We fit out dairy barns, and want a rail-guided robot that mixes a cattle ration, doses it along the feed fence and pushes leftovers back to the cows. It works unattended, day and night, and saves the farmer a tractor and two hours a day.

1. Volume: 40 a year, at a works cost of about €45,000 each.
2. Payload 800 kg of mixed ration at about 450 kg/m³, weighed to within 10 kg. Loading edge no higher than 2.05 m.
3. The fence is on the track side. Dose there, and push feed toward it in both directions of travel, at 11 m/min or more.
4. Track: an IPE 140 beam (flange 73 x 6.9 mm), underside 1,860 mm above the floor. Barn posts stand every 2 m, their faces 350 mm from the beam's axis. Supply the brackets and end stops for a 4.7 m section.
5. Power: 400 V three-phase from a four-pole enclosed conductor line behind 32 A fuses. Its underside is 2,145 mm high, 235 mm from the beam's axis on the robot's side. Connected load 9.7 kW.
6. Floors are worn: up to 20 mm high and 60 mm low against the beam, changing by no more than 25 mm per metre.
7. At most 2.6 m long, and 2.2 m wide with everything that runs on the track. Empty mass under 1,700 kg, for our truck's hoist.
8. Damp barn air, -10 to 40 °C, IP54.
9. People use the passage. If either end touches someone, the robot must stop within the give of what touched them. Emergency stops within reach at both ends.
10. Travel drives and current pick-ups must be replaceable with the robot on its track.

The maker builds farm machinery from plate and steel sections. It has no plate rolls, and at this volume no budget for dedicated tooling.

The designer's answer:

**What the load and the floor ask for**

800 kg at 450 kg/m³ is 1.78 m³. I estimate 1,500 kg empty, of which about 1,360 kg stands on the floor, so the wheels carry 2,160 kg or 21.2 kN with a full load. Rolling at 3% takes 0.64 kN, a 2.5% slope 0.53 kN, and I allow 0.4 kN for the feed being pushed. That makes a working pull of about 1.6 kN.

**Floor carries, beam pulls**

Hanging the whole robot on the beam would put 11 kN on each of two trolleys, and 11 x 0.35 = 4 kN m into a barn post. So the robot stands on castors, and the beam only guides and pulls it.

Driven floor wheels would have to grip wet feed and would need steering. A wheel pressed against the beam needs neither.

The pull acts about 1.1 m beside the load's centre and tries to turn the robot by 1.6 x 1.1 = 1.8 kN m. A single trolley would take this on side rollers 352 mm apart, at 5 kN. Two trolleys 1,400 mm apart take it at 1.3 kN each, so there are two masts and two trolleys.

**One upright auger in a folded tub**

A horizontal trough 1 m wide and filled 1.1 m deep would be 1.6 m long, with a shaft bearing and seal at both ends. An upright auger needs one bearing unit, with the drive under the floor. The tub is 1,410 mm across at its foot and 1,500 at the rim, and holds 2.15 m³, or about 2.07 around the auger. Its rim is 1,850 mm high.

Without plate rolls, the wall is three laser-cut S355 sheets, press-braked into 48 facets in all. They are 4.8 mm thick. At 9.5 mm the wall would gain about 220 kg and break the mass limit. Ring and auger core are sawn from standard pipe.

The auger is 14 flights of 8 mm S355, each with one fold, welded into 2.8 turns that shrink from 685 to 290 mm radius. Pressed helical flights would need tools. Five 42CrMo4 knives, hardened and ground, cut the feed against two adjustable counter knives.

A 7.5 kW motor gives 49 N m at 1,450 rpm. Through 48:1 and losses that is 2,200 N m at 30 rpm. A 42CrMo4 shaft, Ø80 at its keyed ends, runs on Ø90 seats in two 30218 taper roller bearings, set back to back so that they take the auger's tilt and the gearbox does not.

**Weighing only the tub**

Cells at the castors would also read the leaning force of the masts. Instead the tub, with auger and drive, rests on three 2,000 kg shear beam cells. It weighs about 1,630 kg full. The front cell carries the most, 527/(527 + 745) of it or about 675 kg, a third of its rating. Each ear of the floor lies between polyurethane cushions, so a cell can tilt and shift. There are no separate overload stops.

**Dosing and pushing**

A 500 x 400 mm opening faces the fence. The feed presses on the door with about 4.9 kPa x 0.2 m² = 1 kN; at a friction of 0.5, and with 0.1 kN of door, lifting it takes 0.6 kN. The self-locking actuator gives 3 kN and opens the door fully in 20 s. The door slides on HDPE bars.

A V-shaped plough with a rubber lip pushes feed toward the fence both ways. The rear right castor stands in the feed's path, so a second plough shields its swivel circle from the feed.

**Standing on an uneven floor**

Four bought 300 x 80 castors, rated 2,000 kg each, carry the frame of 76 x 102 mm box tube. The front pair shares a rocker, so all four stay on the floor up to 2° of twist between front and rear. The most loaded one carries an estimated 1,540 kg at peak pull.

Each trolley hangs on the beam's lower flange. An Ø40 ground C45 king pin ties it to the robot and slides in the mast's arm: 26 mm down and 68 mm up. A cross pin lets the trolley nod 2° either way. The 25 mm per metre asked for is 1.4°.

**Grip on a damp beam**

Each 0.37 kW gear motor gives 2.58 N m x 68, less losses: 165 N m, or 1.65 kN at a Ø200 wheel. The share of the working pull is 0.8 kN. Speed is 1,370/68 x 0.628 m = 12.7 m/min.

The wheel hangs on a swing plate. A 2.4 kN spring, 247 mm from the pivot against the wheel's 120, presses it on with 4.7 kN after its own weight. At a friction of 0.3, to be tested on a wet beam, that grips 1.4 kN. After 3 mm of wear and squeeze the force is 4.0 kN and the grip 1.2 kN.

At the motors' peak each trolley pulls 2.5 kN and bears 3.9 kN sideways. Where the floor is lowest, the 114 x 152 x 4.8 mast then sees 2.5 x 1.20/108 cm³ plus 3.9 x 1.44/92 cm³ just above its foot, about 89 MPa against a yield of 235. The fatigue of the weld there is still to be worked out.

**Process and protection**

At 40 a year the cost aim rules out castings and press tools. Plate is laser-cut and folded, sections are sawn, and turning is kept to round parts such as pins, sleeves, rollers and the auger's shaft, hub and bearing parts. Frame and masts are hot-dip galvanised, the tub is painted, and the auger is left bare and oiled. The cabinet is folded stainless steel. Motors, gearboxes, castors, bearings, cells and switchgear are bought.

**Current and cables**

Each trolley tows its own collector, so one feeds while the other crosses a gap. Their supplies stay apart up to separate poles of the main switch; otherwise the contacts of one could be live through the other. Three cables loop from each trolley into the open top of its mast and run inside the right frame rail to the cabinet behind the tub. A filter fan moving about 130 m³/h carries off 380 W of heat at a rise of some 9 K.

**Assembly and service**

The frame is welded, galvanised and put on its castors. The tub gets its bearing and drive, then goes down onto the cells. The auger is lowered onto its hub. Door, cabinet, masts and trolleys follow. On site the trolleys run onto the open end of the beam, and the end stops go on after them.

To change a travel drive, the junction box's plate is unscrewed and the spring is taken out in a spring clamp, with its release bolt. Once the wheel's screw and the pivot's circlip are off, the drive comes out sideways with its swing plate, and the wheel stays in the trolley. For a collector, the line is isolated, the tow forks drop 35 mm, and the collector slides out at the line's capped end.

**Check against the brief**

- Cost: not costed, so not shown; parts and hours must be added up against €45,000 before release. Bought drives, standard sections and the absence of dedicated tools serve it.
- Payload: met for volume, 2.07 m³ against 1.78. Mixing quality is to be tested.
- Weighing to 10 kg: to be tested.
- Loading edge: met, 1,850 mm against 2,050.
- Speed: met, 12.7 m/min against 11.
- Dosing and pushing toward the fence: met in layout; how cleanly it pushes is to be tested.
- Track and line: met in size. The brackets stand every 2 m and reach posts 350 mm from the beam's axis. Their strength, and the beam's, under the trolleys' side load has yet to be reckoned.
- Connected load: met by a limit in the controller, at 9.3 + 0.4 = 9.7 kW. Without it, every motor at its full rating would make about 9.6 kW for the motors and 0.4 kW in the cabinet, 0.3 kW too much. With travel at its working pull I expect about 9.4 kW, still to be tested. The controller slows the mixer whenever the three motors together would draw more than 9.7 - 0.4 = 9.3 kW, or 9.1 kW while the door's actuator takes its 24 V x 7 A, about 0.2 kW. The supply is laid out for 25 A, behind the 32 A fuses.
- Floor: met where it is level across the track, 26 mm high and 68 mm low, 2° of nod. Missed on a slope across the track: no joint lets the trolleys tilt that way, and 1° of lean moves the front arm by 1,163 x tan 1° = 20 mm against the rocker's pivot, more than the 6 mm in hand on a high floor. Each trolley needs a second hinge, along the beam and level with its side rollers, whose load would tip the trolley about a lower one, and its king pin a longer slide, to be worked out for the full 25 mm per metre. The rocker's 2° must be checked against the twist of such a floor.
- Size: met, 2,340 mm long over the safety edges and 1,990 mm wide, against 2,600 and 2,200.
- Mass: met by estimate, 1,500 kg against 1,700.
- Climate: IP54 is to be tested; the travel motors, door actuator, safety edges, main switch, warning lamp, antenna and cabinet lock have no IP rating in the model yet and must be specified with one. At 40 °C outside, the cabinet's air reaches about 49 °C; the parts' ratings for that and for -10 °C aren't checked yet. The conductor line is open underneath and reaches only IP23, a miss. I ask the buyer: will that do for the line, or should it have sealing lips, whose rating and drag on the collectors would have to be tested?
- Stopping: missed at the cut corners, ploughs, trolleys and masts with their arms, which have no safety edge. To be tested at the edges, which cover 1,068 mm of each end: from 0.21 m/s I expect 17 mm of response and 17 mm of braking, against 60 mm of give. The corners, ploughs, trolleys and masts with their arms need such edges too, facing both ways of travel, with shapes, fixings and leads still to be worked out; whether feed trips those on the ploughs has to be tested.
- Emergency stops: met, one on each mast at 1,250 mm, at most 500 mm in from the robot's end.
- Service on the track: laid out for both; the room for the spring clamp is to be tested.

Three weak spots remain. The empty robot lifts a castor at an estimated pull of 3.7 kN, below the motors' 5 kN peak, so both travel inverters are set to hold their motors to the rated torque. That is 3.3 kN together, twice the working pull, and leaves only 0.4 kN in hand; castors and masts are reckoned for the 5 kN all the same. The welds under the tub floor stay within their fatigue limit only up to an estimated 1.4 kN m of auger tilt; the real tilt must be measured before release, and the ribs strengthened if it is more. At the rated pull the trolleys' sensors see their markers and flags at up to an estimated 6.4 mm, with 6.5 the most at which they surely switch. A margin of 0.1 mm on an estimate proves nothing, so they need a longer range.

The model that follows has neither the further safety edges, nor the trolleys' second hinges and longer king pin slides, nor the longer-range sensors. I hold back its release for these, for the sums, IP ratings and tilt measurement still open, and for the buyer's answer on the conductor line. The limits on the mixer's power and on the travel motors' torque are set before the robot's first run.

design.py (build123d, millimetres) builds the pieces and their assembly, and ends with product, the parts list, where each made piece names the folder of its shop programs. Its other words: bodies: what moves as one, the first standing still; joins: how the copies of a body hold; joints: a tree, each at 0 in the pose drawn; stops: copies that meet at the end of a range; loops: pins that close a linkage; couples: gears, screws, belts and cables; rolls: how it runs on the floor; springs: their two ends; cables: drawn only; order: each copy with the way it comes from, and how far; show: about six seconds of the product at work; along: threaded on before the wire is fixed; carries: the load of its use; yearly: how many are made in a year; spec: the ratings, loads, sizes and flows of such a product; drives: what moves each axis; tools: tool points with their payload; tolerances: datums, sizes and fits that matter, by piece. Part 1 of 6:

FILE: design.py
"""Rail-guided cattle feeding robot: a weighed vertical mixer on castors, pulled along a beam by two drive trolleys."""

import math
from functools import cache

from build123d import *


# ---------------------------------------------------------------- sizes

# Stock sheet and plate, named by the nearest millimetre, and the inside radius that each is folded to
T2, T3, T5, T6, T8, T10, T13, T16, T19 = 1.9, 3.42, 4.76, 6.35, 7.94, 9.53, 12.7, 15.88, 19.05
BEND_R = {T2: 2, T3: 4, T5: 6, T8: 12, T10: 19}
CLEAR = {3: 3.4, 4: 4.5, 5: 5.5, 6: 6.6, 8: 9, 10: 11, 12: 13.5, 16: 17.5}  # clearance holes
PITCH = {3: 0.5, 4: 0.7, 5: 0.8, 6: 1, 8: 1.25, 10: 1.5, 12: 1.75, 16: 2}
SINKS = {6: 13.44, 10: 22.4}  # countersinks for ISO 10642
RUNNING_PLAY, BUSH_PRESS = 0.04, 0.06
PRESS_NUT = (8.7, 0.9, 11, 4)  # M6: shank, its length, body, its height
RIVET_NUTS = {8: (11, 16, 1.5, 19, 8, 9)}  # hole, head, its height, length under it, thread's length, neck's bore
VENT_D = 12  # lets zinc into and out of closed tubes

# Deck and edge panels
HALF_W, HALF_L = 672, 1090  # the far end mirrors the near one
CORNER_X, CORNER_Y = 135, 100
DECK_Z, SKIRT_Z = 520, 340
PANEL_H = DECK_Z - T3 - SKIRT_Z
PANEL_Z = SKIRT_Z + PANEL_H / 2
PANEL_FLANGE, PANEL_SCREW_IN, PANEL_GAP = 45, 28, 3
CORNER_L = math.hypot(CORNER_X, CORNER_Y)
CORNER_SIDE, CORNER_SIDE_SCREW = 160, 140
CORNER_BOLT_Y, SIDE_BOLT_YS, SIDE_SCREW_Y = 900, (-420, 0, 420), 480
DECK_HOLE_R, DECK_TIP_Y = 700, 260
DECK_DROP = ((HALF_W, 662), (430, 520))  # edge of the opening that the feed falls through
BUMPER_BOLT_X, BUMPER_BOLT_Z, BUMPER_SCREW_X = 505, 420, 479
# From 0.21 m/s the robot stops in 34: 17 while relay, contactors and brakes answer, and 17 braking. The safety edge gives 60 after it trips
EDGE_L, EDGE_H, EDGE_NOSE, EDGE_D, EDGE_Z, EDGE_RAIL, EDGE_WALL = 1068, 30, 20, 80, 393, 8, 4
EDGE_SCREW_XS, EDGE_LEAD_X = (-420, 0, 420), 470

# Apron
APRON_T, APRON_FOOT, APRON_HEM = 1.5, 20, 45
APRON_X, APRON_FOOT_X, STRIP_X, STRIP_H = 150, 105, 200, 25
APRON_SCREW_XS, APRON_SIDE_SCREW = (-470, -270, -70, 125), 18

# Castors and frame
CASTOR_H, CASTOR_D, CASTOR_W, CASTOR_TRAIL = 340, 300, 80, 75  # rated 2000 kg; with a full tub the front right one carries 1170 kg at the working pull, and 1540 at the peak
CASTOR_HUB, CASTOR_LEG, CASTOR_BORE, CASTOR_CROWN_R = 90, 10, 30, 70
CASTOR_PLATE, CASTOR_HOLES, CASTOR_PLATE_T = (175, 140), (140, 105), 10
FRAME_W, FRAME_H, FRAME_HALF_L = 76.2, 101.6, 960
FRAME_Z = CASTOR_H + T16 + FRAME_H / 2
FRAME_TOP = FRAME_Z + FRAME_H / 2
RAIL_X = HALF_W - T3 - RIVET_NUTS[8][2] - FRAME_W / 2  # the edge panels bear on the heads of rivet nuts
CROSS_L = 2 * RAIL_X - FRAME_W
END_CROSS_Y, REAR_CASTOR_XS, REAR_CASTOR_Y = 920, (-420, 590), 700
REAR_CROSS_Y = 750  # leaves room to draw the mixer motor out of its gearbox
ROCKER_X, ROCKER_Y, ROCKER_ARM = -170, -610, 255  # the front castors run behind the apron, clear of the feed
ROCKER_OFF = 175  # its pivot lies toward the masts, where the pull along the beam leans the robot
ROCKER_L, ROCKER_W, ROCKER_HS, ROCKER_PLAY = 690, 200, (100, 113), 4
ROCKER_BEARER = ROCKER_W / 2 + ROCKER_PLAY + FRAME_W / 2
ROCKER_STOP_X, ROCKER_STOP = 290, (50, 260)
ROCKER_PIN_D, ROCKER_PIN_END, ROCKER_PIN_HOLE = 20, 7, 20.5
ROCKER_SHIM = (28, ROCKER_PIN_D + 0.1, 2)  # inside and outside each bearer; thinner or thicker ones take up the welded frame's tolerance
ROCKER_PIN_GRIP = 2 * (ROCKER_BEARER + ROCKER_SHIM[2]) + FRAME_W + 0.4
BEARER_X, BEARER_W, BEARER_YS = 348, 110, (665, 1035)
BEARER_SCREWS = [(x, y) for x in (-30, 30) for y in (855, 1010)]
BEARER_TIP_SCREW, MOUNT_YS = 690, (835, 1015)
POST_D, POST_AT, STAY_D = 25.4, (-520, -735), 38.1
STAY_L = HALF_L - T3 - END_CROSS_Y - FRAME_W / 2
TAB_W, TAB_HOLE_Z, TAB_RIM = 40, 17, 18  # tabs that carry the cables over the frame
COMB = {"front edge": TAB_HOLE_Z, "door": TAB_HOLE_Z, "right cell": 35, "left cell": 35, "front cell": 28, "mixer motor": TAB_HOLE_Z, "pulse": TAB_HOLE_Z}

# Feed pusher
PUSHER_NOSE, PUSHER_TAIL, PUSHER_ZS = (720, 50), (370, 370), (70, 330)
PUSHER_LIP_T, PUSHER_LIP_ZS, PUSHER_STRIP_H, PUSHER_SCREW_Z = 10, (5, 110), 30, 93
PUSHER_SCREWS, PUSHER_BOLT_YS, PUSHER_SLOT = (50, 235, 420), (-120, -60, 60, 120), 40
PUSHER_SEAT, SKID_Z, SKID_HALF_L = (300, 80), 25, 140
HANGER_X = RAIL_X - FRAME_W / 2 - T19
# The castor wing is a second plough round the circle that the rear right castor swivels in; its y counts from that castor
WING_NOSE, WING_TAIL, WING_SCREWS = (830, 120), (490, 375), (60, 220, 380)
WING_PAD, WING_PADS, WING_BOLT_XS = (130, 70), ((600, -220), (560, 220)), (-40, 40)
WING_TOP = FRAME_Z - FRAME_H / 2 - T19
WING_RIM, WING_BACK_X, WING_GAP = 6, 475, (760, 200)  # its plate overhangs it for the weld; the castor's plate passes through the gap
WING_RIB_X, WING_RIB = 500, (200, 15)  # a rib behind each tail, clear of the wheel as the wing slides on: its width at the top and at the foot

# Tub
FLOOR_Z = 535  # underside of its floor
TUB_Z = FLOOR_Z + T10
TUB_R, TUB_H, LEAN, FACETS = 705, 1305, 2, 48  # TUB_R: to the facets' outer faces at the foot
FLOOR_R, FACET_R = 714, 120  # a shallow air bend spreads to a wide radius
WALL_SEAMS = (-30, 90, 210, 330)
RING_D, RING_H, RIB_R, RIB_TIP, RIBS = 406.4, 90, 625, 14, 8
RING_BORE, RING_WELD = 338, 5  # the ring's flange lets the gearbox through, and is set in for its weld
CELL_ANGLES, CELL_TURNS, CELL_R = (-90, 45, 135), (-90, -90, 90), 745
CELL_SOCKET_R, CELL_NOTCH = 15, 20  # room for a socket on a cell's bolts; how far the deck's notch reaches past the cell's middle
EAR_W, EAR_R = 160, 785
COVER_W, COVER_R, COVER_ZS = 170, 800, (524, 601)
CELL_L, CELL_A, CELL_TIP, CELL_HOLES = 130, 31.8, 12.7, (76.2, 101.6)  # shear beam load cell
CELL_PAD = (55, 165, 60)
CELL_Z = FRAME_TOP + T19
CUSHION_D, CUSHION_BORE, CUSHION_NECK, REBOUND_H = 62, 22, 38, 12  # each ear lies between two cushions, so that its cell can tilt and shift
CELL_SLEEVE_FOOT, CELL_SLEEVE_SEAT = (30, 2), 8
CUSHION_H = FLOOR_Z - CELL_Z - CELL_A - CELL_SLEEVE_SEAT
CELL_SLEEVE_H = TUB_Z + REBOUND_H - CELL_Z - CELL_A
COVER_SPACER_D, COVER_SPACER_H = 25.4, COVER_ZS[1] - T3 - TUB_Z - REBOUND_H - T5
LIFT_LUG, LIFT_HOLE, LIFT_Z = (60, 110), 26, 1230  # inside the rim

OPENING_W, OPENING_H, DOOR_LIFT = 500, 400, 400
DOOR_GAP, DOOR_H, DOOR_FOOT, DOOR_FOLD_Y, DOOR_HALF_W = 4, 430, 1.5, 268, 299
GUIDE_Y, GUIDE_X, GUIDE_H, GUIDE_TOP_X, GUIDE_FLARE = 302, 736, 1082, 815, (760, 1000)
SLIDE_A, SLIDE_L, SLIDE_PLAY, SLIDE_HOLE, SLIDE_SCREWS = 25, 840, 1, 8.5, (60, 300, 540, 780)
GUARD_W, GUARD_RETURN, GUARD_L, GUARD_Z, GUARD_SCREWS, GUARD_SCREW_X = 56, 34, 660, 308, (-260, 0, 260), 722
ACT_X, ACT_PIN_Z = 40, 35
ACT_RET, ACT_PIN, ACT_LUG, ACT_SLOT, ACT_ROD = 570, 10.2, 28, 6.2, 25  # linear actuator
ACT_TUBE, ACT_MOTOR, ACT_OFF, ACT_CAN, ACT_GEAR = 38, 46, 46, 92, 45
ACT_TOP_Z = ACT_PIN_Z + ACT_RET + DOOR_LIFT
BRIDGE_W, BRIDGE_H, BRIDGE_WALL, BRIDGE_RISE = 50.8, 38.1, 3, 35
EYE_D, EYE_T, EYE_L = 18, 12, 90  # eye bolt M10, DIN 444; its nuts set the shut door 1 above the sill, by 5 either way
DOOR_LEAD_X, DOOR_CLIP_Z = 700, 690

# Counter knives; x points out of the wall, z runs up it
COUNTER_ANGLES = (-37.5, 120)
COUNTER_PIVOT, COUNTER_ARM, COUNTER_STEP, COUNTER_RANGE, COUNTER_SLOT_TOP = (28, 200), 315, 8, (-0.1, 16.1), 540
COUNTER_EDGE_X, COUNTER_BEVEL, COUNTER_LAND = -4, 20, 1
COUNTER_HEEL, COUNTER_TAIL_Z = ((COUNTER_EDGE_X, 226), (6, 208)), 112
COUNTER_ZS, COUNTER_RIB = (168, 542), (45, 55)  # foot and top of the cheeks; how far their ribs reach along the wall and out of it
PIN_D, PIN_HOLE, PIN_GRIP, PIN_TIP, PIN_SHOULDER, PIN_HANDLE = 10, 10.2, 30, 9.6, (14, 2.5), (40, 15, 15)  # ball lock pin
HANDLE_AT, HANDLE_LEAN, HANDLE_W, HANDLE_L, GRIP_D, GRIP_L = (120, 195), 15, 16, 170, 26, 85

# Auger bearing, from the top of the gearbox seat
SEAT_D, PILOT_D, PILOT_H, HOUSING_PCD, GEARBOX_PCD, COUNTERBORE = 340, 170, 8, 198, 295, (20, 12.5)
SEAT_BORE = PILOT_D + 0.3  # it shrinks in welding, and the gearbox finds its middle on the shaft
HOUSING_D, HOUSING_BORE, HOUSING_H, CUP_SEAT_D = 226, 139.7, 190, 159.97
TAPER_BORE, TAPER_OD, TAPER_T, TAPER_B, TAPER_CW = 90, 160, 32.5, 30, 26  # taper roller bearing 30218
TAPER_ROLLER, TAPER_N, TAPER_ANGLE, TAPER_LEAN, TAPER_APEX, TAPER_S = 16.4, 21, 16, 14.16, -231.2, 255.5
CONE_ZS = (14, 176)  # back faces of the cones: the bearings stand back to back
CUP_ZS = (CONE_ZS[0] + TAPER_T, CONE_ZS[1] - TAPER_T)
LID_SPIGOT, LID_T, LID_BOSS_D, LID_BOSS_H, LID_LIP = 10, 14, 135, 26, 4
SEAL_OD, SEAL_W, FOOT_SEAL_W, FOOT_SEAL_Z, SHIM_T = 120, 12, 14, -5, 0.5
SPACER_D, SPACER_Z = 100, CUP_ZS[0] - TAPER_T + TAPER_B
SPACER_H = CONE_ZS[1] - TAPER_B - SHIM_T - SPACER_Z
GREASE_ANGLE, GREASE_R, GREASE_Z, GREASE_WAY_D = 191.25, 101, 56, 8  # the way from the nipple to the room between the bearings
PIPE_D, PIPE_THREAD, PIPE_END_R, PIPE_TAB_R, PLUG_L = 10, 10, 712, 600, 8
LID_RING, LID_GROOVE, LID_RING_Z = (155, 3), (4, 2.35), -5  # O-ring: bore and cord; its groove: width and depth
FOOT_RING, FOOT_GROOVE = (215, 2.5), (3.175, 1.95)
SHAFT_D, SHAFT_COLLAR_D, SHAFT_FOOT, SHAFT_STEP = 80, 100, -118, -11
KEY_W, KEY_H, KEY_L, KEY_DEPTH, KEY_HUB = 22, 14, 90, 9, 5.4
HUB_Z, HUB_H, HUB_D, HUB_FLANGE_D, HUB_FLANGE_T, HUB_PCD = 219, 106, 130, 226, 20, 190
HUB_SKIRT = (139, 160, 11)
DOWELS, DOWEL_D, DOWEL_L, DOWEL_SEAT, DOWEL_HOLE = (HUB_PCD, 2, 22.5), 16.01, 30, 15.97, 16.5  # m6, pressed into the hub
SHAFT_TOP = HUB_Z + HUB_H - 2
KEY_ZS = (SHAFT_FOOT + 50, HUB_Z + 53)
END_WASHER_D, BEARING_SEAT_D, HUB_SEAT_D = 110, TAPER_BORE + 0.02, SHAFT_D + 0.02  # the seats are k6 and m6; cones and hub go on warm
GEARBOX_FLANGE, GEARBOX_RING_D, GEARBOX_H, GEARBOX_INPUT = (330, 20), 250, 380, (200, 266)
MIXER_RATIO = 48
MIXER = dict(P=300, LA=14, N=230, T=4, NECK=230, D=38, AC=258, LB=425, COWL=103, AD=188, BOX=120)  # IEC 132 B5
MIXER_PCD, MIXER_SHAFT_L, MIXER_KEY = 265, 80, (10, 70, 22)

# Auger, from the top of the tub floor
CORE_D, CORE_FOOT, CORE_TOP, CORE_MITRE = 273.05, 5, 940, 30
FLIGHT_ANGLE, FLIGHT_FOOT = 72, 8
FLIGHT_RS = (685, 660, 590, 530, 490, 460, 435, 410, 390, 370, 350, 335, 320, 305, 290)  # corners, from the floor up
FLIGHT_RISES = (45,) + (66,) * 13
FOLD_INSIDE, FOLD_PAST, RISER_SLOPE = 110, 150, 32
KNIFE_FLIGHTS, KNIFE_HOLES, KNIFE_BEVEL, KNIFE_LAND = (2, 4, 6, 8, 10), ((-205, 30), (-145, 30), (-85, 30)), 20, 0.6
KNIFE_EDGE = ((-260, -4), (-160, -48), (-40, -68), (60, -62))
KNIFE_BACK = ((55, -44), (-20, -5), (-75, 58), (-245, 58))
SERRATION_R, SERRATION_DEPTH, SERRATION_PITCH = 7, 2.5, 20
SCRAPER_W, SCRAPER_BACK, SCRAPER_BEVEL, KICKER = 60, 0.6, (1.5, 25), (220, 80)
CAP_RING_R, CAP_SCREW_R = 112, 123

# Masts
MAST_Y, MAST_W, MAST_D, MAST_MITRE = 700, 114.3, 152.4, 38
MAST_X = RAIL_X + FRAME_W / 2 + T19 + T13 + MAST_W / 2
MAST_TOP, KNEE_FOOT, KNEE_TOP = 1592, 1428, 1632  # the first two at the middle of their mitres
FOOT_W, FOOT_H, FOOT_BOLT_Y, FOOT_BOLT_ZS = 250, 170, 100, (25, 85, 145)
SOCKET_ZS = (516, 660)
MAST_VENT_D, MAST_VENT_Z, KNEE_VENT = 8, 1570, (42, 1620)  # for the zinc bath: on the mast's middle, and in the knee's top corners
CABLE_HOLE_D, CABLE_HOLE_PITCH, GROMMET_BORE = 22, 26, 17.5
CLEAT_ZS, CLEAT = (1350, 1480), (92, 26, 20)
ARM_Z, ARM_W, ARM_WEB_W, ARM_WEB_H = 1504, 88, 63.5, 69.85
ARM_H = ARM_WEB_H + 2 * T10
SLEEVE_D = 56
STOP_Y, STOP_Z, STOP_BOX, STOP_BASE_H, STOP_WALL, STOP_FIX = -30, 1250, (70, 96, 60), 27, 2.5, (20, 36)
STOP_COLLAR, STOP_HEAD, STOP_RISE, STOP_TRAVEL = (29.5, 11), (40, 19), 39, 5
CLIP_ZS, CLIP_OFF, STOP_LEAD = (1080, 790), 14, 9

# Track
BEAM_X, BEAM_Y, BEAM_Z, BEAM_L = 1168, -500, 1860, 4700  # every y below counts from the middle of this section
BEAM_W, BEAM_H, BEAM_WEB, BEAM_FLANGE, BEAM_ROOT = 73, 140, 4.7, 6.9, 7  # IPE 140
TRAVEL = 1300  # each way from that middle; the trolleys stay between the outer brackets
END_STOP_A, END_STOP_H, END_STOP_Z, END_BOLT_YS = 76.2, 69.85, 64, (28, 58)
BUFFER_X, BUFFER_D, BUFFER_L, BUFFER_STUD = 45, 50, 50, 25
LINE_X, LINE_Z, LINE_W, LINE_H, LINE_SLOT = -235, 2145, 50, 60, 11  # conductor line
HANGER_Y, HANGER_PITCH, HANGER_TOP, HANGER_REACH, HANGER_FOOT = -120, 1420, 2248, 265, (73, 110)
HANGER_YS = [HANGER_Y + k * HANGER_PITCH for k in (-1, 0, 1)]
HANGER_BOLTS = ((-22, -40), (22, 40))
LINE_CAP_L, LINE_CAP_WALL = 30, 3
BRACKET_PITCH, BRACKET_XS, BRACKET_BOLTS = 2000, (-50, 340), (44, 92)
BRACKET_YS = [k * BRACKET_PITCH for k in (-1, 0, 1)]
BRACKET_ROD_ZS = (-22, 148)  # from the beam's top
POST_PLATE, POST_BOLTS = (200, 240), (140, 180)  # for four M16 bolts in a post of the barn
MARKER_YS, MARKER_D, MARKER_T = (-1700, 300, 1700), 30, T10  # the outer two slow the robot
FLAG_Y, FLAG, FLAG_T, FLAG_SCREW_Y = 1970, (140, 25), T13, 45  # these open the stop circuit 100 before the buffers

# Trolleys, from the middle of the drive wheel
WHEEL_D, WHEEL_W, WHEEL_RIM, WHEEL_BORE = 200, 60, 170, 30
WHEEL_KEY, WHEEL_WASHER_D = (8, 7, 40, 4), 42  # DIN 6885: width, height, length, depth in the shaft
AXLE_Z = BEAM_Z - WHEEL_D / 2
CHEEK_X, CHEEK_HALF_L, CHEEK_TOP, CHEEK_HOLE = 46, 150, 176, 60
BASE_Z, BASE_XS, BASE_HALF_L = -117, (-125, 62), 158
ROLLER_Y, ROLLER_D, ROLLER_X, ROLLER_L = 112, 70, 14.5, 30.5
ROLLER_Z = WHEEL_D / 2 + BEAM_FLANGE + ROLLER_D / 2
ROLLER_BORE, ROLLER_OD, ROLLER_W, ROLLER_SHOULDER, ROLLER_LIP_D = 20, 47, 20.6, 5, 41  # bearing 3204
AXLE_COLLAR_D, AXLE_NOSE, AXLE_SPIGOT, AXLE_THREAD_L = 27, 4, (18, 8), 27
SIDE_ROLLER_D, SIDE_ROLLER_Y, SIDE_ROLLER_Z, SIDE_PLAY = 52, 176, 116, 0.5  # track rollers on the beam's web take the side load
SIDE_ROLLER_X = BEAM_WEB / 2 + SIDE_PLAY + SIDE_ROLLER_D / 2
NOSE_Y, NOSE_Z, STRIKER = 204, 139, 50
PIVOT_AT, PIVOT_D, PIVOT_BUSH_D, PIVOT_ROOT_D = (-120, 70), 30, 34, 35  # near the beam, so that the pull hardly unloads the wheel
SWING_X = -CHEEK_X - T10 - 2  # the swing plate's inner face, on the flange of its bush
SWING_HALF, SWING_PILOT, SWING_PCD, SWING_HEEL_Y, SWING_DROP = 80, 70, 104, 150, 1.2
SPRING_AT, SPRING_OD, SPRING_WIRE, SPRING_COILS, SPRING_FREE, LUG_Z, LUG_W = (-96, 127), 46, 7.938, 13, 204, 60, 46
SPRING_GUIDE_D, SPRING_GUIDE_L, SPRING_SEAT_H, RELEASE_GAP = 28, 95, 3, 12
SPRING_L = LUG_Z - BASE_Z - T13 - SPRING_SEAT_H
TRAVEL_MOTOR = dict(P=120, LA=8, N=70, T=2.5, NECK=110, D=14, AC=132, LB=240, COWL=88, AD=108, BOX=84)  # IEC 71 with brake
TRAVEL_RATIO, GEAR_CASE, GEAR_CASE_L, GEAR_FLANGE, MOTOR_OFF = 68, 158, 160, (126, 12), 98
KING_D, KING_BUSH_D, KING_COLLAR, KING_L, KING_WASHER_D = 40, 44, (50, 22), 209, 56
KING_HEAD_D, KING_HEAD_ZS, KING_FLATS = 62, (-10, 12), 48
CROSS_PIN_Z, CROSS_PIN_END, CLEVIS_X, NOD = -5, 4, 26, 2  # the trolley nods on a cross pin by this angle either way
CROSS_PIN_GRIP = 2 * (CLEVIS_X + T13) + 1
FLOAT_DOWN = AXLE_Z + BASE_Z - KING_COLLAR[1] - (ARM_Z + ARM_H + 2)
FLOAT_UP = ARM_Z - 2 - (AXLE_Z + BASE_Z - KING_L)
BAR_A, BAR_WALL = 34.925, 3  # square tube of the collector arms and the hangers
BOOM_Z, POST_X, POST_TOP = 113, -328, 378
FORK_A, FORK_WALL, FORK_H, FORK_BOLT_Z, PRONG_D, PRONG_L, PRONG_Z = 41.275, 2.9, 63, 330, 12.7, 265, 355
JUNCTION_X, JUNCTION_Z, JUNCTION, JUNCTION_LID, JUNCTION_SCREWS, JUNCTION_FLOOR = -255, 38, (160, 100, 90), 18, (144, 44), 5
JUNCTION_FLANGE, JUNCTION_BOLT_XS = 62, (-232, -205)  # its plate unscrews from the boom, so that the gear motor can be drawn off
# On the junction box, by their place along and out from its back. Sockets, all on top: thread, and the plug's diameter and length
SOCKETS = {"motor": ((60, 20), 23, 27, 54), "signal": ((32, 37), 17, 21, 46)}
SOCKET_BASE, SOCKET_L = 4, 10
# Glands: on top or underneath, and the cable's diameter
JUNCTION_GLANDS = {"collector": ((-60, 52), 1, 11), "sensor": ((-32, 18), 1, 5), "limit": ((-60, 18), 1, 5), "earth": ((-30, 48), 1, 4),
                   "supply": ((60, 54), 1, 13), "drive": ((55, 16), -1, 9), "encoder": ((55, 44), -1, 5)}
GLAND_SIZES = {4: (15, 15), 5: (15, 15), 9: (20, 18), 11: (24, 22), 13: (29, 28)}  # M12 to M25: across flats and height
SENSOR_Z, LIMIT_Z, SENSOR_TAB = 160, 198, (48, 216)
SENSOR_GAP, LIMIT_GAP = 3.5, 3  # to a marker and to a flag, with the trolley centred on the web
SENSOR_X, LIMIT_X = -BEAM_WEB / 2 - MARKER_T - SENSOR_GAP, -BEAM_WEB / 2 - FLAG_T - LIMIT_GAP

# Cabinet
CABINET_Y, CABINET_W, CABINET_D, CABINET_H, CABINET_LIP, MOUNT_H = 795, 800, 265, 900, 25, 30
CABINET_Z = DECK_Z + MOUNT_H
CABINET_DOOR_D, CABINET_DOOR_GAP, HINGE_ZS, HINGE_R, HINGE_LEAF = 25, 2, (-320, 320), 5, (26, 3, 60)
DOOR_FRAME, DOOR_TUBE, DOOR_TUBE_WALL, DOOR_SEAL = (773, 871), 19.05, 1.6, (10, 8, 1)  # the shut door squeezes the hollow seal by 2, with 50 N at the lock
LOCK_U, SCREEN, SCREEN_CUT, SCREEN_HOLES, SCREEN_V = 352, (250, 190), (214, 152), (234, 172), 190
PLATE, PLATE_BOLTS, PLATE_SPACER, PLATE_SPACER_D = (740, 820), (704, 780), 15, 19.05
DIN_U, DIN_L, DIN_SCREW_U, DIN_VS = 95, 510, 245, (270, 0, -260)  # 35 mm top-hat rails, EN 60715
INVERTER_AT, INVERTER, INVERTER_HOLES = (-255, 250), (140, 245, 185), (118, 275)
BOARD_AT, BOARD, BOARD_T, STANDOFF_H = (-265, -40), (160, 100), 1.6, 12
BOARD_HOLES = ((-75, -45), (-75, 45), (75, -45), (75, 45), (25, -45), (-25, -20))  # the last two back the terminals
FAN_AT, OUTLET_AT, FAN_FRAME, FAN_CUT, FAN = (125, 160), (125, 760), 204, 177, (150, 50)
SWITCH_AT, BEACON_AT, ANTENNA_AT = (150, 560), (-200, 150), (-290, 150)
SWITCH = (98, 58, 50)  # two blocks of three poles, side by side
# Switchgear on the rails: rail, places along it, width, height, depth
SWITCHGEAR = {
    "Travel inverter": (0, (-110, -30), 68, 142, 128),
    "Door supply": (0, (45,), 63, 125, 114),
    "Power supply": (0, (118,), 63, 125, 114),
    "Controller": (0, (215,), 110, 100, 75),
    "Radio modem": (0, (300,), 30, 90, 70),
    "Mixer breaker": (1, (-110,), 54, 85, 70),
    "Travel breaker": (1, (-30,), 54, 85, 70),
    "Control breaker": (1, (60,), 36, 85, 70),
    "Circuit protector": (1, (98,), 32, 90, 115),
    "Contactor": (1, (140, 210), 45, 85, 95),
    "Safety relay": (1, (290,), 45, 99, 114),
    "Terminal row": (2, (80,), 460, 70, 62),
}
TERMINALS = 80  # 14 of 6 mm2, 20 of 2.5 mm2 and 46 with two decks: 126 poles for 89 cores and the 24 V
GLAND_ROWS, GLAND_X, GLAND_PLATE, GLAND_CUT, GLAND_HOLES = (990, 1016), -36, (430, 64, 14), (390, 46), (412, 44)
# Cables that enter the cabinet: diameter, x, row
ENTRIES = {
    "front stop": (7, 144, 0), "rear stop": (7, 144, 1), "front signal": (8, 112, 0), "rear signal": (8, 112, 1),
    "front motor": (11, 76, 0), "rear motor": (11, 76, 1), "front edge": (5, 44, 0), "front supply": (13, 10, 0),
    "rear supply": (13, 10, 1), "door": (9, -30, 0), "right cell": (5, -60, 0), "left cell": (5, -90, 0),
    "front cell": (5, -120, 0), "mixer motor": (13, -154, 0), "pulse": (5, -200, 0), "rear edge": (5, -200, 1), "frame earth": (4, -120, 1),
}

UP, DOWN, RIGHT, LEFT, FAR, NEAR = (0, 0, 1), (0, 0, -1), (1, 0, 0), (-1, 0, 0), (0, 1, 0), (0, -1, 0)
STANDING = (Align.CENTER, Align.CENTER, Align.MIN)
HANGING = (Align.CENTER, Align.CENTER, Align.MAX)
SIDES = (-1, 1)


# ---------------------------------------------------------------- shared features

def sin(angle):
    return math.sin(math.radians(angle))


def cos(angle):
    return math.cos(math.radians(angle))


def tan(angle):
    return math.tan(math.radians(angle))


def at(point, way=UP, x=None):
    """A place whose z axis points the given way."""
    return Plane(origin=point, z_dir=way, x_dir=x).location


def ring_of(diameter, count, start=0):
    return [(diameter / 2 * cos(start + 360 * k / count), diameter / 2 * sin(start + 360 * k / count)) for k in range(count)]


def grid_of(size):
    return [(a * size[0] / 2, b * size[1] / 2) for a in SIDES for b in SIDES]


def drill(points, d, depth, way=UP):
    """Holes that start at the points, on a face that looks the given way."""
    with Locations(*[at(p, way) for p in points]):
        Cylinder(d / 2, depth, align=HANGING, mode=Mode.SUBTRACT)


def tap_blind(points, d, depth, way=UP):
    """Blind threads, with their core holes three pitches deeper."""
    core, deep = (d - PITCH[d]) / 2, depth + 3 * PITCH[d]
    with Locations(*[at(p, way) for p in points]):
        Cylinder(d / 2, depth, align=HANGING, mode=Mode.SUBTRACT)
        Cylinder(core, deep, align=HANGING, mode=Mode.SUBTRACT)
        with Locations(at((0, 0, -deep), DOWN)):
            Cone(core, 0, core / tan(59), align=STANDING, mode=Mode.SUBTRACT)


def pierce(points, d):
    """Round holes in the sketch."""
    with Locations(*points):
        Circle(d / 2, mode=Mode.SUBTRACT)


def outline(*points):
    """A polygon in the sketch, whichever way round its corners are given."""
    area = sum(a[0] * b[1] - b[0] * a[1] for a, b in zip(points, points[1:] + points[:1]))
    Polygon(*(points if area > 0 else points[::-1]), align=None)


def box_section(w, h, wall):
    """A hollow section in the sketch."""
    RectangleRounded(w, h, 2 * wall)
    RectangleRounded(w - 2 * wall, h - 2 * wall, wall, mode=Mode.SUBTRACT)


def beside(points, gap):
    """The path that runs a gap to the left of the given one."""
    path = [Vector(*p) for p in points]
    lefts = [Vector(a.Y - b.Y, b.X - a.X).normalized() for a, b in zip(path, path[1:])]
    moved = [p + (a + b) * (gap / (1 + a.dot(b))) for p, a, b in zip(path, lefts[:1] + lefts, lefts + lefts[-1:])]
    return [(p.X, p.Y) for p in moved]


def folded(points, t, r=None):
    """Section of a folded sheet: the points run along one face and the sheet lies to their left."""
    r, other = r or BEND_R[t], beside(points, t)
    with BuildSketch() as section:
        outline(*points, *other[::-1])
        for a, b, c, twin in zip(points, points[1:], points[2:], other[1:]):
            to_left = (b[0] - a[0]) * (c[1] - b[1]) > (b[1] - a[1]) * (c[0] - b[0])
            fillet(section.vertices().sort_by_distance(b)[0], r + t * to_left)
            fillet(section.vertices().sort_by_distance(twin)[0], r + t * (not to_left))
    return section.sketch


def flange(start, end, outward, t, leg):
    """A square flange along the outer corner line from start to end, on a sheet that reaches it going outward."""
    along = Vector(end) - Vector(start)
    section = folded([(-BEND_R[t] - 2 * t, 0), (0, 0), (0, leg)], t)
    extrude(Plane(origin=start, x_dir=outward, z_dir=along) * section, amount=along.length, dir=along.normalized())


def bevel(start, end, land, angle, t):
    """Grinds a cutting edge on a plate that lies on z = 0, with its metal to the left of start to end."""
    along, width = (Vector(*end) - Vector(*start)).normalized(), (t - land) / tan(angle)
    with BuildSketch(Plane(origin=(*start, 0), x_dir=(-along.Y, along.X, 0), z_dir=along)) as wedge:
        outline((-1, land - tan(angle)), (width, t), (-1, t))
    extrude(wedge.sketch, amount=1000, both=True, mode=Mode.SUBTRACT)


def turned(*points):
    """Half section of a turned piece about z, from radii and heights."""
    with BuildSketch(Plane.XZ) as section:
        outline(*points)
    return section.sketch


def hexagon(across, z, height):
    """A hexagon head or nut with its top corners turned off."""
    with BuildPart() as head:
        with BuildSketch(Plane.XY.offset(z)):
            RegularPolygon(across / 2, 6, major_radius=False)
        extrude(amount=height)
        with Locations((0, 0, z)):
            Cone(0.48 * across + 1.732 * height, 0.48 * across, height, align=STANDING, mode=Mode.INTERSECT)
    return head.part


def washer(d, bore, t):
    with BuildPart() as disc:
        with BuildSketch():
            Circle(d / 2)
            pierce([(0, 0)], bore)
        extrude(amount=t)
    return disc.part


def mitred_tube(w, h, wall, length, start=0, end=0):
    """A box tube along z from 0; each end rises toward +x by its mitre."""
    with BuildPart() as tube:
        with BuildSketch(Plane.XY.offset(-w)):
            box_section(w, h, wall)
        extrude(amount=length + 2 * w)
        split(bisect_by=Plane(origin=(0, 0, 0), z_dir=(-sin(start), 0, cos(start))), keep=Keep.TOP)
        split(bisect_by=Plane(origin=(0, 0, length), z_dir=(-sin(end), 0, cos(end))), keep=Keep.BOTTOM)
    return tube.part


# ---------------------------------------------------------------- frame and running gear

def rail(side, bolt_ys):
    with BuildPart() as tube:
        with BuildSketch(Plane.XZ):
            box_section(FRAME_W, FRAME_H, T5)
        extrude(amount=FRAME_HALF_L, both=True)
        drill([(side * FRAME_W / 2, y, PANEL_Z - FRAME_Z) for y in bolt_ys], RIVET_NUTS[8][0], T5, (side, 0, 0))
    return tube.part


def make_left_rail():
    return rail(-1, (-CORNER_BOLT_Y, *SIDE_BOLT_YS, CORNER_BOLT_Y))


STOP_LEADS = ((RAIL_X - 11, -590), (RAIL_X + 17, 590))


def make_right_rail():
    """It is also the duct for the cables of both masts."""
    with BuildPart() as tube:
        add(rail(1, (-CORNER_BOLT_Y, CORNER_BOLT_Y)))
        drill([(FRAME_W / 2, s * MAST_Y, k * CABLE_HOLE_PITCH) for s in SIDES for k in (-1, 0, 1)], CABLE_HOLE_D, T5, RIGHT)
        drill([(x - RAIL_X, y, FRAME_H / 2) for x, y in STOP_LEADS], CABLE_HOLE_D, T5)
    return tube.part


def make_cross_member():
    with BuildPart() as tube:
        with BuildSketch(Plane.YZ):
            box_section(FRAME_W, FRAME_H, T5)
        extrude(amount=CROSS_L / 2, both=True)
        for s in SIDES:
            drill([(s * (CROSS_L / 2 - 25), 0, s * FRAME_H / 2)], VENT_D, T5, (0, 0, s))
    return tube.part


def make_rocker_bearer():
    with BuildPart() as tube:
        add(make_cross_member())
        drill([(ROCKER_X + ROCKER_OFF, FRAME_W / 2, 0)], ROCKER_PIN_HOLE, FRAME_W, FAR)
    return tube.part


def make_castor_pad():
    with BuildPart() as pad:
        with BuildSketch():
            RectangleRounded(CASTOR_PLATE[0] + 10, CASTOR_PLATE[1] + 10, 10)
            pierce(grid_of(CASTOR_HOLES), 12)
        extrude(amount=T16)
    return pad.part


def make_cell_pad():
    start, end, width = CELL_PAD
    with BuildPart() as pad:
        with BuildSketch():
            with Locations(((start + end) / 2, 0)):
                RectangleRounded(end - start, width, 6)
            pierce([(x, 0) for x in CELL_HOLES], 12)
        extrude(amount=T19)
    return pad.part


def mast_plate(t, hole_d):
    """The two plates of a mast's foot joint, with a slot for its cables."""
    with BuildPart() as plate:
        with BuildSketch():
            with Locations((0, FOOT_H / 2)):
                RectangleRounded(FOOT_W, FOOT_H, 8)
            pierce([(s * FOOT_BOLT_Y, z) for s in SIDES for z in FOOT_BOLT_ZS], hole_d)
            with Locations((0, FRAME_Z - SKIRT_Z)):
                SlotCenterToCenter(2 * CABLE_HOLE_PITCH, CABLE_HOLE_D + 8, rotation=90, mode=Mode.SUBTRACT)
        extrude(amount=t)
    return plate.part


def make_mast_seat():
    return mast_plate(T19, 16)


def make_pusher_seat():
    with BuildPart() as seat:
        with BuildSketch():
            RectangleRounded(*PUSHER_SEAT, 6)
            pierce([(y, 0) for y in PUSHER_BOLT_YS], 12)
        extrude(amount=T19)
    return seat.part


def make_rocker_stop():
    with BuildPart() as bar:
        with BuildSketch():
            RectangleRounded(*ROCKER_STOP, 5)
        extrude(amount=T13)
    return bar.part


def make_deck_bearer():
    """A channel, open side down; y counts from the middle of the chassis."""
    height, half = DECK_Z - T3 - FRAME_TOP, BEARER_W / 2
    with BuildPart() as bearer:
        section = folded([(half, 0), (half, height), (-half, height), (-half, 0)], T5)
        extrude(Plane.XZ.offset(-BEARER_YS[0]) * section, amount=BEARER_YS[1] - BEARER_YS[0], dir=FAR)
        drill([(x, y, height) for x, y in BEARER_SCREWS + [(0, BEARER_TIP_SCREW)]], PRESS_NUT[0], T5)
        drill([(0, y, height) for y in MOUNT_YS], CLEAR[8], T5)
    return bearer.part


def tapped_bar(d, length, thread, depth):
    with BuildPart() as bar:
        Cylinder(d / 2, length, align=STANDING)
        tap_blind([(0, 0, length)], thread, depth)
    return bar.part


def make_deck_post():
    return tapped_bar(POST_D, DECK_Z - T3 - FRAME_TOP, 6, 14)


def make_deck_support():
    """It carries the middle of the front deck, where a person steps."""
    with BuildPart() as support:
        Cylinder(POST_D / 2, DECK_Z - T3 - FRAME_TOP, align=STANDING)
    return support.part


def make_bumper_stay():
    return tapped_bar(STAY_D, STAY_L, 8, 25)


def grommet_plate(holes):
    """It stands on the frame and carries a grommet for each cable."""
    xs, top = [x for x, _ in holes], max(z for _, z in holes) + TAB_RIM
    with BuildPart() as plate:
        with BuildSketch() as flat:
            outline((min(xs) - TAB_W / 2, 0), (max(xs) + TAB_W / 2, 0), (max(xs) + TAB_W / 2, top), (min(xs) - TAB_W / 2, top))
            fillet(flat.vertices().group_by(Axis.Y)[-1], 10)
            pierce(holes, CABLE_HOLE_D)
        extrude(amount=T5 / 2, both=True)
    return plate.part


COMB_HOLES = [(ENTRIES[name][1], z) for name, z in COMB.items()]


def make_cable_comb():
    return grommet_plate(COMB_HOLES)


def make_cable_tab():
    return grommet_plate([(0, TAB_HOLE_Z)])


ROCKER_SLOPE = math.atan2(ROCKER_HS[1] - ROCKER_HS[0], ROCKER_L)
ROCKER_TOP = CASTOR_H - FRAME_Z + sum(ROCKER_HS) / 2 + ROCKER_OFF * math.tan(ROCKER_SLOPE)  # over its pivot


def make_rocker():
    """A channel that carries both front castors; the origin is on its pivot. Its edges rise toward the short arm, so that it meets its stops alike both ways."""
    half, low = ROCKER_W / 2, CASTOR_H - FRAME_Z
    with BuildPart() as rocker:
        section = folded([(-half, low + ROCKER_HS[1] + 1), (-half, low), (half, low), (half, low + ROCKER_HS[1] + 1)], T10)
        extrude(Plane.YZ.offset(-ROCKER_OFF) * section, amount=ROCKER_L / 2, both=True)
        split(bisect_by=Plane(origin=(0, 0, ROCKER_TOP), z_dir=(-math.sin(ROCKER_SLOPE), 0, math.cos(ROCKER_SLOPE))), keep=Keep.BOTTOM)
        drill([(s * ROCKER_ARM - ROCKER_OFF + x, y, low) for s in SIDES for x, y in grid_of(CASTOR_HOLES)], CLEAR[12], T10, DOWN)
        drill([(0, half, 0)], ROCKER_PIN_D + 3, ROCKER_W, FAR)  # seats of the bushes
    return rocker.part


def rocker_tilt(side):
    """The angle at which the rocker's edges meet the stop on that side."""
    corner = Vector(side * (ROCKER_STOP_X + ROCKER_STOP[0] / 2) - ROCKER_OFF, FRAME_H / 2)
    rise = math.asin(ROCKER_TOP * math.cos(ROCKER_SLOPE) / corner.length)
    return math.degrees(ROCKER_SLOPE + (rise if side > 0 else math.pi - rise) - math.atan2(corner.Y, corner.X))


# Circlips to DIN 471 and 472: thickness, groove diameter, groove width, back, lug
CIRCLIP = {20: (1.2, 19, 1.3, 2.6, 4), 30: (1.5, 28.6, 1.6, 3.5, 5), 47: (1.75, 49.5, 1.85, 4.4, 6.4)}


def groove(d, z):
    """Cuts the groove of a circlip, from z upward."""
    _, root, width, _, _ = CIRCLIP[d]
    low, high = sorted((root / 2, d / 2 + math.copysign(1, d - root)))
    revolve(turned((low, z), (high, z), (high, z + width), (low, z + width)), Axis.Z, mode=Mode.SUBTRACT)


def clipped_pin(grip, tip):
    """A pin with a circlip's groove at each end of its grip."""
    r, end = (ROCKER_PIN_D - RUNNING_PLAY) / 2, grip / 2 + tip
    with BuildPart() as pin:
        revolve(turned((0, -end), (r - 1, -end), (r, 1 - end), (r, end - 1), (r - 1, end), (0, end)), Axis.Z)
        groove(ROCKER_PIN_D, grip / 2)
        groove(ROCKER_PIN_D, -grip / 2 - CIRCLIP[ROCKER_PIN_D][2])
    return pin.part


def make_rocker_pin():
    return clipped_pin(ROCKER_PIN_GRIP, ROCKER_PIN_END)


def make_cell_sleeve():
    """The load bolt draws it tight on the cell; the tub touches it only through the cushions."""
    bore, r, rim, (foot_d, foot_h) = CLEAR[12] / 2, CUSHION_BORE / 2, CUSHION_D / 2, CELL_SLEEVE_FOOT
    with BuildPart() as sleeve:
        revolve(turned((bore, 0), (foot_d / 2, 0), (foot_d / 2, foot_h), (rim, foot_h), (rim, CELL_SLEEVE_SEAT), (r, CELL_SLEEVE_SEAT),
                       (r, CELL_SLEEVE_H - 1), (r - 1, CELL_SLEEVE_H), (bore, CELL_SLEEVE_H)), Axis.Z)
    return sleeve.part


def make_cell_washer():
    return washer(CUSHION_D, CLEAR[12], T5)


# ---------------------------------------------------------------- feed pusher

PUSHER, WING = (PUSHER_NOSE, PUSHER_TAIL, PUSHER_SCREWS), (WING_NOSE, WING_TAIL, WING_SCREWS)  # the two ploughs


def plough_path(plough):
    """Along the blade's outer face."""
    nose, tail, _ = plough
    return [(tail[0], -tail[1]), (nose[0], -nose[1]), nose, tail]


def lip_places(plough, out):
    """The lip's screws on both flanks of a plough, measured from its tails and looking outward."""
    nose, tail, screws = plough
    places = []
    for side in SIDES:
        along = Vector(nose[0] - tail[0], side * (nose[1] - tail[1])).normalized()
        normal = Vector(abs(along.Y), side * along.X)
        places += [at(Vector(tail[0], side * tail[1], PUSHER_SCREW_Z) + along * a + normal * out, normal, along) for a in screws]
    return places


def plough_blade(plough, top):
    """It points at the fence, so that it pushes feed up in both directions of travel."""
    with BuildPart() as blade:
        extrude(Plane.XY.offset(PUSHER_ZS[0]) * folded(plough_path(plough), T5), amount=top - PUSHER_ZS[0], dir=UP)
        with Locations(*lip_places(plough, 0)):
            Cylinder(CLEAR[8] / 2, T5, align=HANGING, mode=Mode.SUBTRACT)
    return blade.part


def plough_lip(plough):
    with BuildPart() as lip:
        section = folded(plough_path(plough)[::-1], PUSHER_LIP_T, BEND_R[T5] + T5)
        extrude(Plane.XY.offset(PUSHER_LIP_ZS[0]) * section, amount=PUSHER_LIP_ZS[1] - PUSHER_LIP_ZS[0], dir=UP)
        with Locations(*lip_places(plough, 0)):
            Cylinder(CLEAR[10] / 2, PUSHER_LIP_T, align=STANDING, mode=Mode.SUBTRACT)
    return lip.part


def plough_strip(screws, end):
    """It clamps the lip to one flank; the origin is on its middle screw."""
    with BuildPart() as strip:
        with BuildSketch():
            RectangleRounded(screws[-1] - screws[0] + 2 * end, PUSHER_STRIP_H, 4)
            pierce([(a - screws[1], 0) for a in screws], CLEAR[8])
        extrude(amount=T3)
    return strip.part


def flank_y(plough, x):
    """Half the width inside a plough's blade."""
    (tail_x, tail_y), (nose_x, nose_y) = beside(plough_path(plough), T5 + 0.1)[:1:-1]
    return tail_y + (nose_y - tail_y) * (x - tail_x) / (nose_x - tail_x)


def make_pusher_blade():
    return plough_blade(PUSHER, PUSHER_ZS[1])


def make_pusher_hanger():
    """The plough's bulkhead; its slots set the lip to the floor. Its foot is a skid that catches the robot if it leans, off the beam, toward its masts."""
    half, top = flank_y(PUSHER, HANGER_X), FRAME_Z + PUSHER_SLOT + 5
    side = [(SKID_HALF_L, SKID_Z), (half, PUSHER_ZS[0]), (half, PUSHER_ZS[1]), (PUSHER_SEAT[0] / 2, top)]
    with BuildPart() as hanger:
        with BuildSketch() as flat:
            outline(*side, *[(-y, z) for y, z in side[::-1]])
            fillet(flat.vertices().group_by(Axis.Y)[0] + flat.vertices().group_by(Axis.Y)[-1], 10)
            with Locations(*[(y, FRAME_Z) for y in PUSHER_BOLT_YS]):
                SlotCenterToCenter(PUSHER_SLOT, CLEAR[12], rotation=90, mode=Mode.SUBTRACT)
        extrude(amount=T10)
    return hanger.part


def make_pusher_lip():
    return plough_lip(PUSHER)


def make_lip_strip():
    return plough_strip(PUSHER_SCREWS, 35)


WING_BOLTS = [(pad_x + x, y) for pad_x, y in WING_PADS for x in WING_BOLT_XS]


def make_wing_pad():
    with BuildPart() as pad:
        with BuildSketch():
            RectangleRounded(*WING_PAD, 6)
            pierce([(x, 0) for x in WING_BOLT_XS], 12)
        extrude(amount=T19)
    return pad.part


def make_castor_wing():
    """Either flank leads the rear right castor, and turns the feed in its way toward the fence."""
    return plough_blade(WING, WING_TOP - T8)


def make_wing_plate():
    """The top of the castor wing; it slides under the frame from the right."""
    edge = beside(plough_path(WING)[::-1], WING_RIM)
    with BuildPart() as plate:
        with BuildSketch() as flat:
            outline((WING_BACK_X, edge[0][1]), *edge, (WING_BACK_X, edge[-1][1]))
            Rectangle(2 * WING_GAP[0], WING_GAP[1], mode=Mode.SUBTRACT)
            fillet(flat.vertices(), 12)
            pierce(WING_BOLTS, CLEAR[12])
        extrude(amount=T8)
    return plate.part


def make_wing_rib():
    """The origin is in the corner between the blade and its plate."""
    (wide, narrow), foot = WING_RIB, PUSHER_ZS[0] - WING_TOP + T8
    with BuildPart() as rib:
        with BuildSketch():
            outline((0, 0), (0, foot), (narrow, foot), (wide, -narrow), (wide, 0))
        extrude(amount=T5 / 2, both=True)
    return rib.part


def make_wing_lip():
    return plough_lip(WING)


def make_wing_strip():
    return plough_strip(WING_SCREWS, 30)


# ---------------------------------------------------------------- deck, edge panels and apron

CORNER_WAY = Vector(-CORNER_X, -CORNER_Y) / CORNER_L  # along the cut corner, at the near right
CORNER_IN = Vector(CORNER_WAY.Y, -CORNER_WAY.X)
CORNER_SCREW = CORNER_WAY * (CORNER_L / 2) + CORNER_IN * PANEL_SCREW_IN
EDGE_SCREWS = [(HALF_W + CORNER_SCREW.X, HALF_L - CORNER_Y - CORNER_SCREW.Y), (HALF_W - PANEL_SCREW_IN, HALF_L - CORNER_Y - CORNER_SIDE_SCREW),
               (BUMPER_SCREW_X, HALF_L - PANEL_SCREW_IN), (BEARER_X, BEARER_TIP_SCREW)]
REAR_DECK_SCREWS = [(s * x, y) for s in SIDES for x, y in EDGE_SCREWS] + [(PANEL_SCREW_IN - HALF_W, SIDE_SCREW_Y)]
FRONT_DECK_SCREWS = [(x, -y) for x, y in REAR_DECK_SCREWS + [(s * BEARER_X + x, y) for s in SIDES for x, y in BEARER_SCREWS]] + [POST_AT]
MOUNTS = [(s * BEARER_X, y) for s in SIDES for y in MOUNT_YS]
GLAND_Y = sum(GLAND_ROWS) / 2


def deck_outline(end):
    """One half of the deck in the sketch, with the tub's opening and a notch for each load cell."""
    corners = [(0, DECK_TIP_Y), (-HALF_W, DECK_TIP_Y), (-HALF_W, HALF_L - CORNER_Y), (CORNER_X - HALF_W, HALF_L),
               (HALF_W - CORNER_X, HALF_L), (HALF_W, HALF_L - CORNER_Y), *DECK_DROP]
    outline(*[(x, end * y) for x, y in corners])
    Circle(DECK_HOLE_R, mode=Mode.SUBTRACT)
    with Locations(*[(CELL_R * cos(a), CELL_R * sin(a) - end * 60) for a in CELL_ANGLES if end * sin(a) > 0]):
        SlotCenterToCenter(120, CUSHION_D + 16, rotation=90, mode=Mode.SUBTRACT)

def make_front_deck():
    with BuildPart() as deck:
        with BuildSketch():
            deck_outline(-1)
            pierce(FRONT_DECK_SCREWS, CLEAR[6] + 1.4)
        extrude(amount=T3)
    return deck.part


def make_rear_deck():
    """It stays on under the cabinet, so its left notch lays the whole load cell open."""
    with BuildPart() as deck:
        with BuildSketch():
            deck_outline(1)
            with Locations(Rot(0, 0, CELL_ANGLES[2]) * Pos(CELL_R + CELL_NOTCH, 0)):
                RectangleRounded(CELL_L, CELL_L, CELL_SOCKET_R, align=(Align.MAX, Align.MIN), mode=Mode.SUBTRACT)
            pierce(REAR_DECK_SCREWS, CLEAR[6] + 1.4)
            pierce(MOUNTS, CLEAR[8] + 1)
            with Locations((GLAND_X, GLAND_Y)):
                RectangleRounded(GLAND_CUT[0] + 10, GLAND_CUT[1] + 14, 10, mode=Mode.SUBTRACT)
        extrude(amount=T3)
    return deck.part


def channel(length):
    """An edge panel along x: its outer face lies on y = 0 and its flanges point to +y."""
    half = PANEL_H / 2
    with BuildPart() as panel:
        section = folded([(PANEL_FLANGE, half), (0, half), (0, -half), (PANEL_FLANGE, -half)], T3)
        extrude(Plane.YZ * section, amount=length / 2, both=True)
    return panel.part


APRON_SCREW_Z = SKIRT_Z + 16


def make_rear_bumper_bar():
    half, root = HALF_W - CORNER_X - PANEL_GAP, T3 + BEND_R[T3] + 1
    with BuildPart() as bar:
        add(channel(2 * half))
        with BuildSketch():
            for s in SIDES:
                outline((s * half, root), (s * half, PANEL_FLANGE), (s * (half - 19), PANEL_FLANGE))
        extrude(amount=PANEL_H, both=True, mode=Mode.SUBTRACT)  # mitres of the flanges
        drill([(s * BUMPER_SCREW_X, PANEL_SCREW_IN, PANEL_H / 2) for s in SIDES], PRESS_NUT[0], T3)
        drill([(s * BUMPER_BOLT_X, 0, BUMPER_BOLT_Z - PANEL_Z) for s in SIDES], CLEAR[8] + 1, T3, NEAR)
        drill([(x, 0, EDGE_Z - PANEL_Z) for x in EDGE_SCREW_XS], CLEAR[5], T3, NEAR)
        drill([(EDGE_LEAD_X, 0, EDGE_Z - PANEL_Z)], 12, T3, NEAR)
    return bar.part


def make_front_bumper_bar():
    with BuildPart() as bar:
        add(make_rear_bumper_bar())
        drill([(x, 0, APRON_SCREW_Z - PANEL_Z) for x in APRON_SCREW_XS], PRESS_NUT[0], T3, NEAR)
    return bar.part


def make_side_panel():
    with BuildPart() as panel:
        add(channel(2 * (HALF_L - CORNER_Y - CORNER_SIDE - PANEL_GAP)))
        drill([(s * SIDE_SCREW_Y, PANEL_SCREW_IN, PANEL_H / 2) for s in SIDES], PRESS_NUT[0], T3)
        drill([(y, 0, 0) for y in SIDE_BOLT_YS], CLEAR[8] + 1, T3, NEAR)
    return panel.part


def make_corner_panel():
    """Drawn for the near right corner; it is the same both ways up, so it fits all four."""
    half, root = PANEL_H / 2, T3 + BEND_R[T3]
    tip, end = CORNER_WAY * (CORNER_L - PANEL_GAP), Vector(0, CORNER_SIDE)
    with BuildPart() as panel:
        extrude(folded([(tip.X, tip.Y), (0, 0), (end.X, end.Y)], T3), amount=half - root - T3, both=True)
        for s in SIDES:
            lift = Vector(0, 0, s * half)
            for ends in ((tip, CORNER_WAY * root), (Vector(0, root), end)):
                flange(*[p + lift for p in ends[::-s]], (0, 0, s), T3, PANEL_FLANGE)
        with BuildSketch():
            for corner, along, inward, cut in ((tip, -CORNER_WAY, CORNER_IN, 19), (CORNER_WAY * root, CORNER_WAY, CORNER_IN, 20), (Vector(0, root), Vector(FAR), Vector(LEFT), 20)):
                corners = (corner + inward * (root + 1), corner + inward * PANEL_FLANGE, corner + inward * PANEL_FLANGE + along * cut)
                outline(*[(p.X, p.Y) for p in corners])
        extrude(amount=PANEL_H, both=True, mode=Mode.SUBTRACT)  # mitres of the flanges
        drill([(CORNER_SCREW.X, CORNER_SCREW.Y, half), (-PANEL_SCREW_IN, CORNER_SIDE_SCREW, half)], PRESS_NUT[0], PANEL_H)
        drill([(0, HALF_L - CORNER_Y - CORNER_BOLT_Y, 0)], CLEAR[8] + 1, T3, RIGHT)
    return panel.part


def make_apron_corner_panel():
    """The near left corner, fitted upside down, with two more nuts for the apron."""
    z = PANEL_Z - APRON_SCREW_Z
    with BuildPart() as panel:
        add(make_corner_panel())
        drill([CORNER_WAY * (CORNER_L / 2 + 30) + Vector(0, 0, z)], PRESS_NUT[0], T3, -CORNER_IN)
        drill([(0, APRON_SIDE_SCREW, z)], PRESS_NUT[0], T3, RIGHT)
    return panel.part


def apron_path(start_x):
    """Along the panels' outer faces, round the near left corner."""
    return [(start_x, -HALF_L), (CORNER_X - HALF_W, -HALF_L), (-HALF_W, CORNER_Y - HALF_L), (-HALF_W, CORNER_Y - HALF_L + CORNER_SIDE)]


def apron_screws(out):
    corner, mirrored = Vector(-HALF_W, CORNER_Y - HALF_L, APRON_SCREW_Z), lambda v: Vector(-v.X, v.Y)
    places = [at((x, -HALF_L, APRON_SCREW_Z), NEAR) for x in APRON_SCREW_XS]
    places += [at(corner + mirrored(CORNER_WAY) * (CORNER_L / 2 + 30), -mirrored(CORNER_IN)), at(corner + Vector(0, APRON_SIDE_SCREW), LEFT)]
    return [p * Pos(0, 0, out) for p in places]


def apron_edge(z):
    """The x of the apron's slanted free edge."""
    return APRON_FOOT_X + (APRON_X - APRON_FOOT_X) * (z - APRON_FOOT) / (SKIRT_Z + STRIP_H - APRON_FOOT)


APRON_CUT = Plane(origin=(APRON_FOOT_X, 0, APRON_FOOT), z_dir=(SKIRT_Z + STRIP_H - APRON_FOOT, 0, APRON_FOOT_X - APRON_X))
APRON_R = T3 + BEND_R[T3]


def make_apron():
    """Coated fabric, drawn without its creases"""
    with BuildPart() as apron:
        extrude(Plane.XY.offset(APRON_FOOT) * folded(apron_path(STRIP_X), APRON_T, APRON_R), amount=SKIRT_Z + STRIP_H - APRON_FOOT, dir=UP)
        split(bisect_by=APRON_CUT, keep=Keep.BOTTOM)
        with Locations(*apron_screws(0)):
            Cylinder(4, APRON_T, align=STANDING, mode=Mode.SUBTRACT)
    return apron.part


def make_foot_hem():
    with BuildPart() as hem:
        section = folded(beside(apron_path(STRIP_X), APRON_T), APRON_T, APRON_R + APRON_T)
        extrude(Plane.XY.offset(APRON_FOOT) * section, amount=APRON_HEM, dir=UP)
        split(bisect_by=APRON_CUT, keep=Keep.BOTTOM)
    return hem.part


def make_side_hem():
    low, top = APRON_FOOT + APRON_HEM + 1, SKIRT_Z - 1
    with BuildPart() as hem:
        with BuildSketch():
            outline((apron_edge(low) - APRON_HEM, low), (apron_edge(low), low), (apron_edge(top), top), (apron_edge(top) - APRON_HEM, top))
        extrude(amount=APRON_T)
    return hem.part


def make_apron_strip():
    with BuildPart() as strip:
        section = folded(beside(apron_path(STRIP_X), APRON_T), T3, APRON_R + APRON_T)
        extrude(Plane.XY.offset(SKIRT_Z) * section, amount=STRIP_H, dir=UP)
        with Locations(*apron_screws(APRON_T)):
            Cylinder(CLEAR[6] / 2 + 0.2, T3, align=STANDING, mode=Mode.SUBTRACT)
    return strip.part


# ---------------------------------------------------------------- tub

def frustum(apothem, r):
    """The faceted cone inside one face of the wall, with its folds rounded to r."""
    with BuildPart() as cone:
        with BuildSketch(Plane.XY.offset(TUB_H)):
            RegularPolygon(apothem + TUB_H * tan(LEAN), FACETS, major_radius=False, rotation=180 / FACETS)
        extrude(amount=-TUB_H)
        draft(cone.faces().filter_by(Axis.Z, reverse=True), Plane.XY.offset(TUB_H), -LEAN)
        fillet([e for e in cone.edges() if e.length > TUB_H], r)
    return cone.part


@cache
def wall_ring():
    return frustum(TUB_R, FACET_R + T5) - frustum(TUB_R - T5 / cos(LEAN), FACET_R)
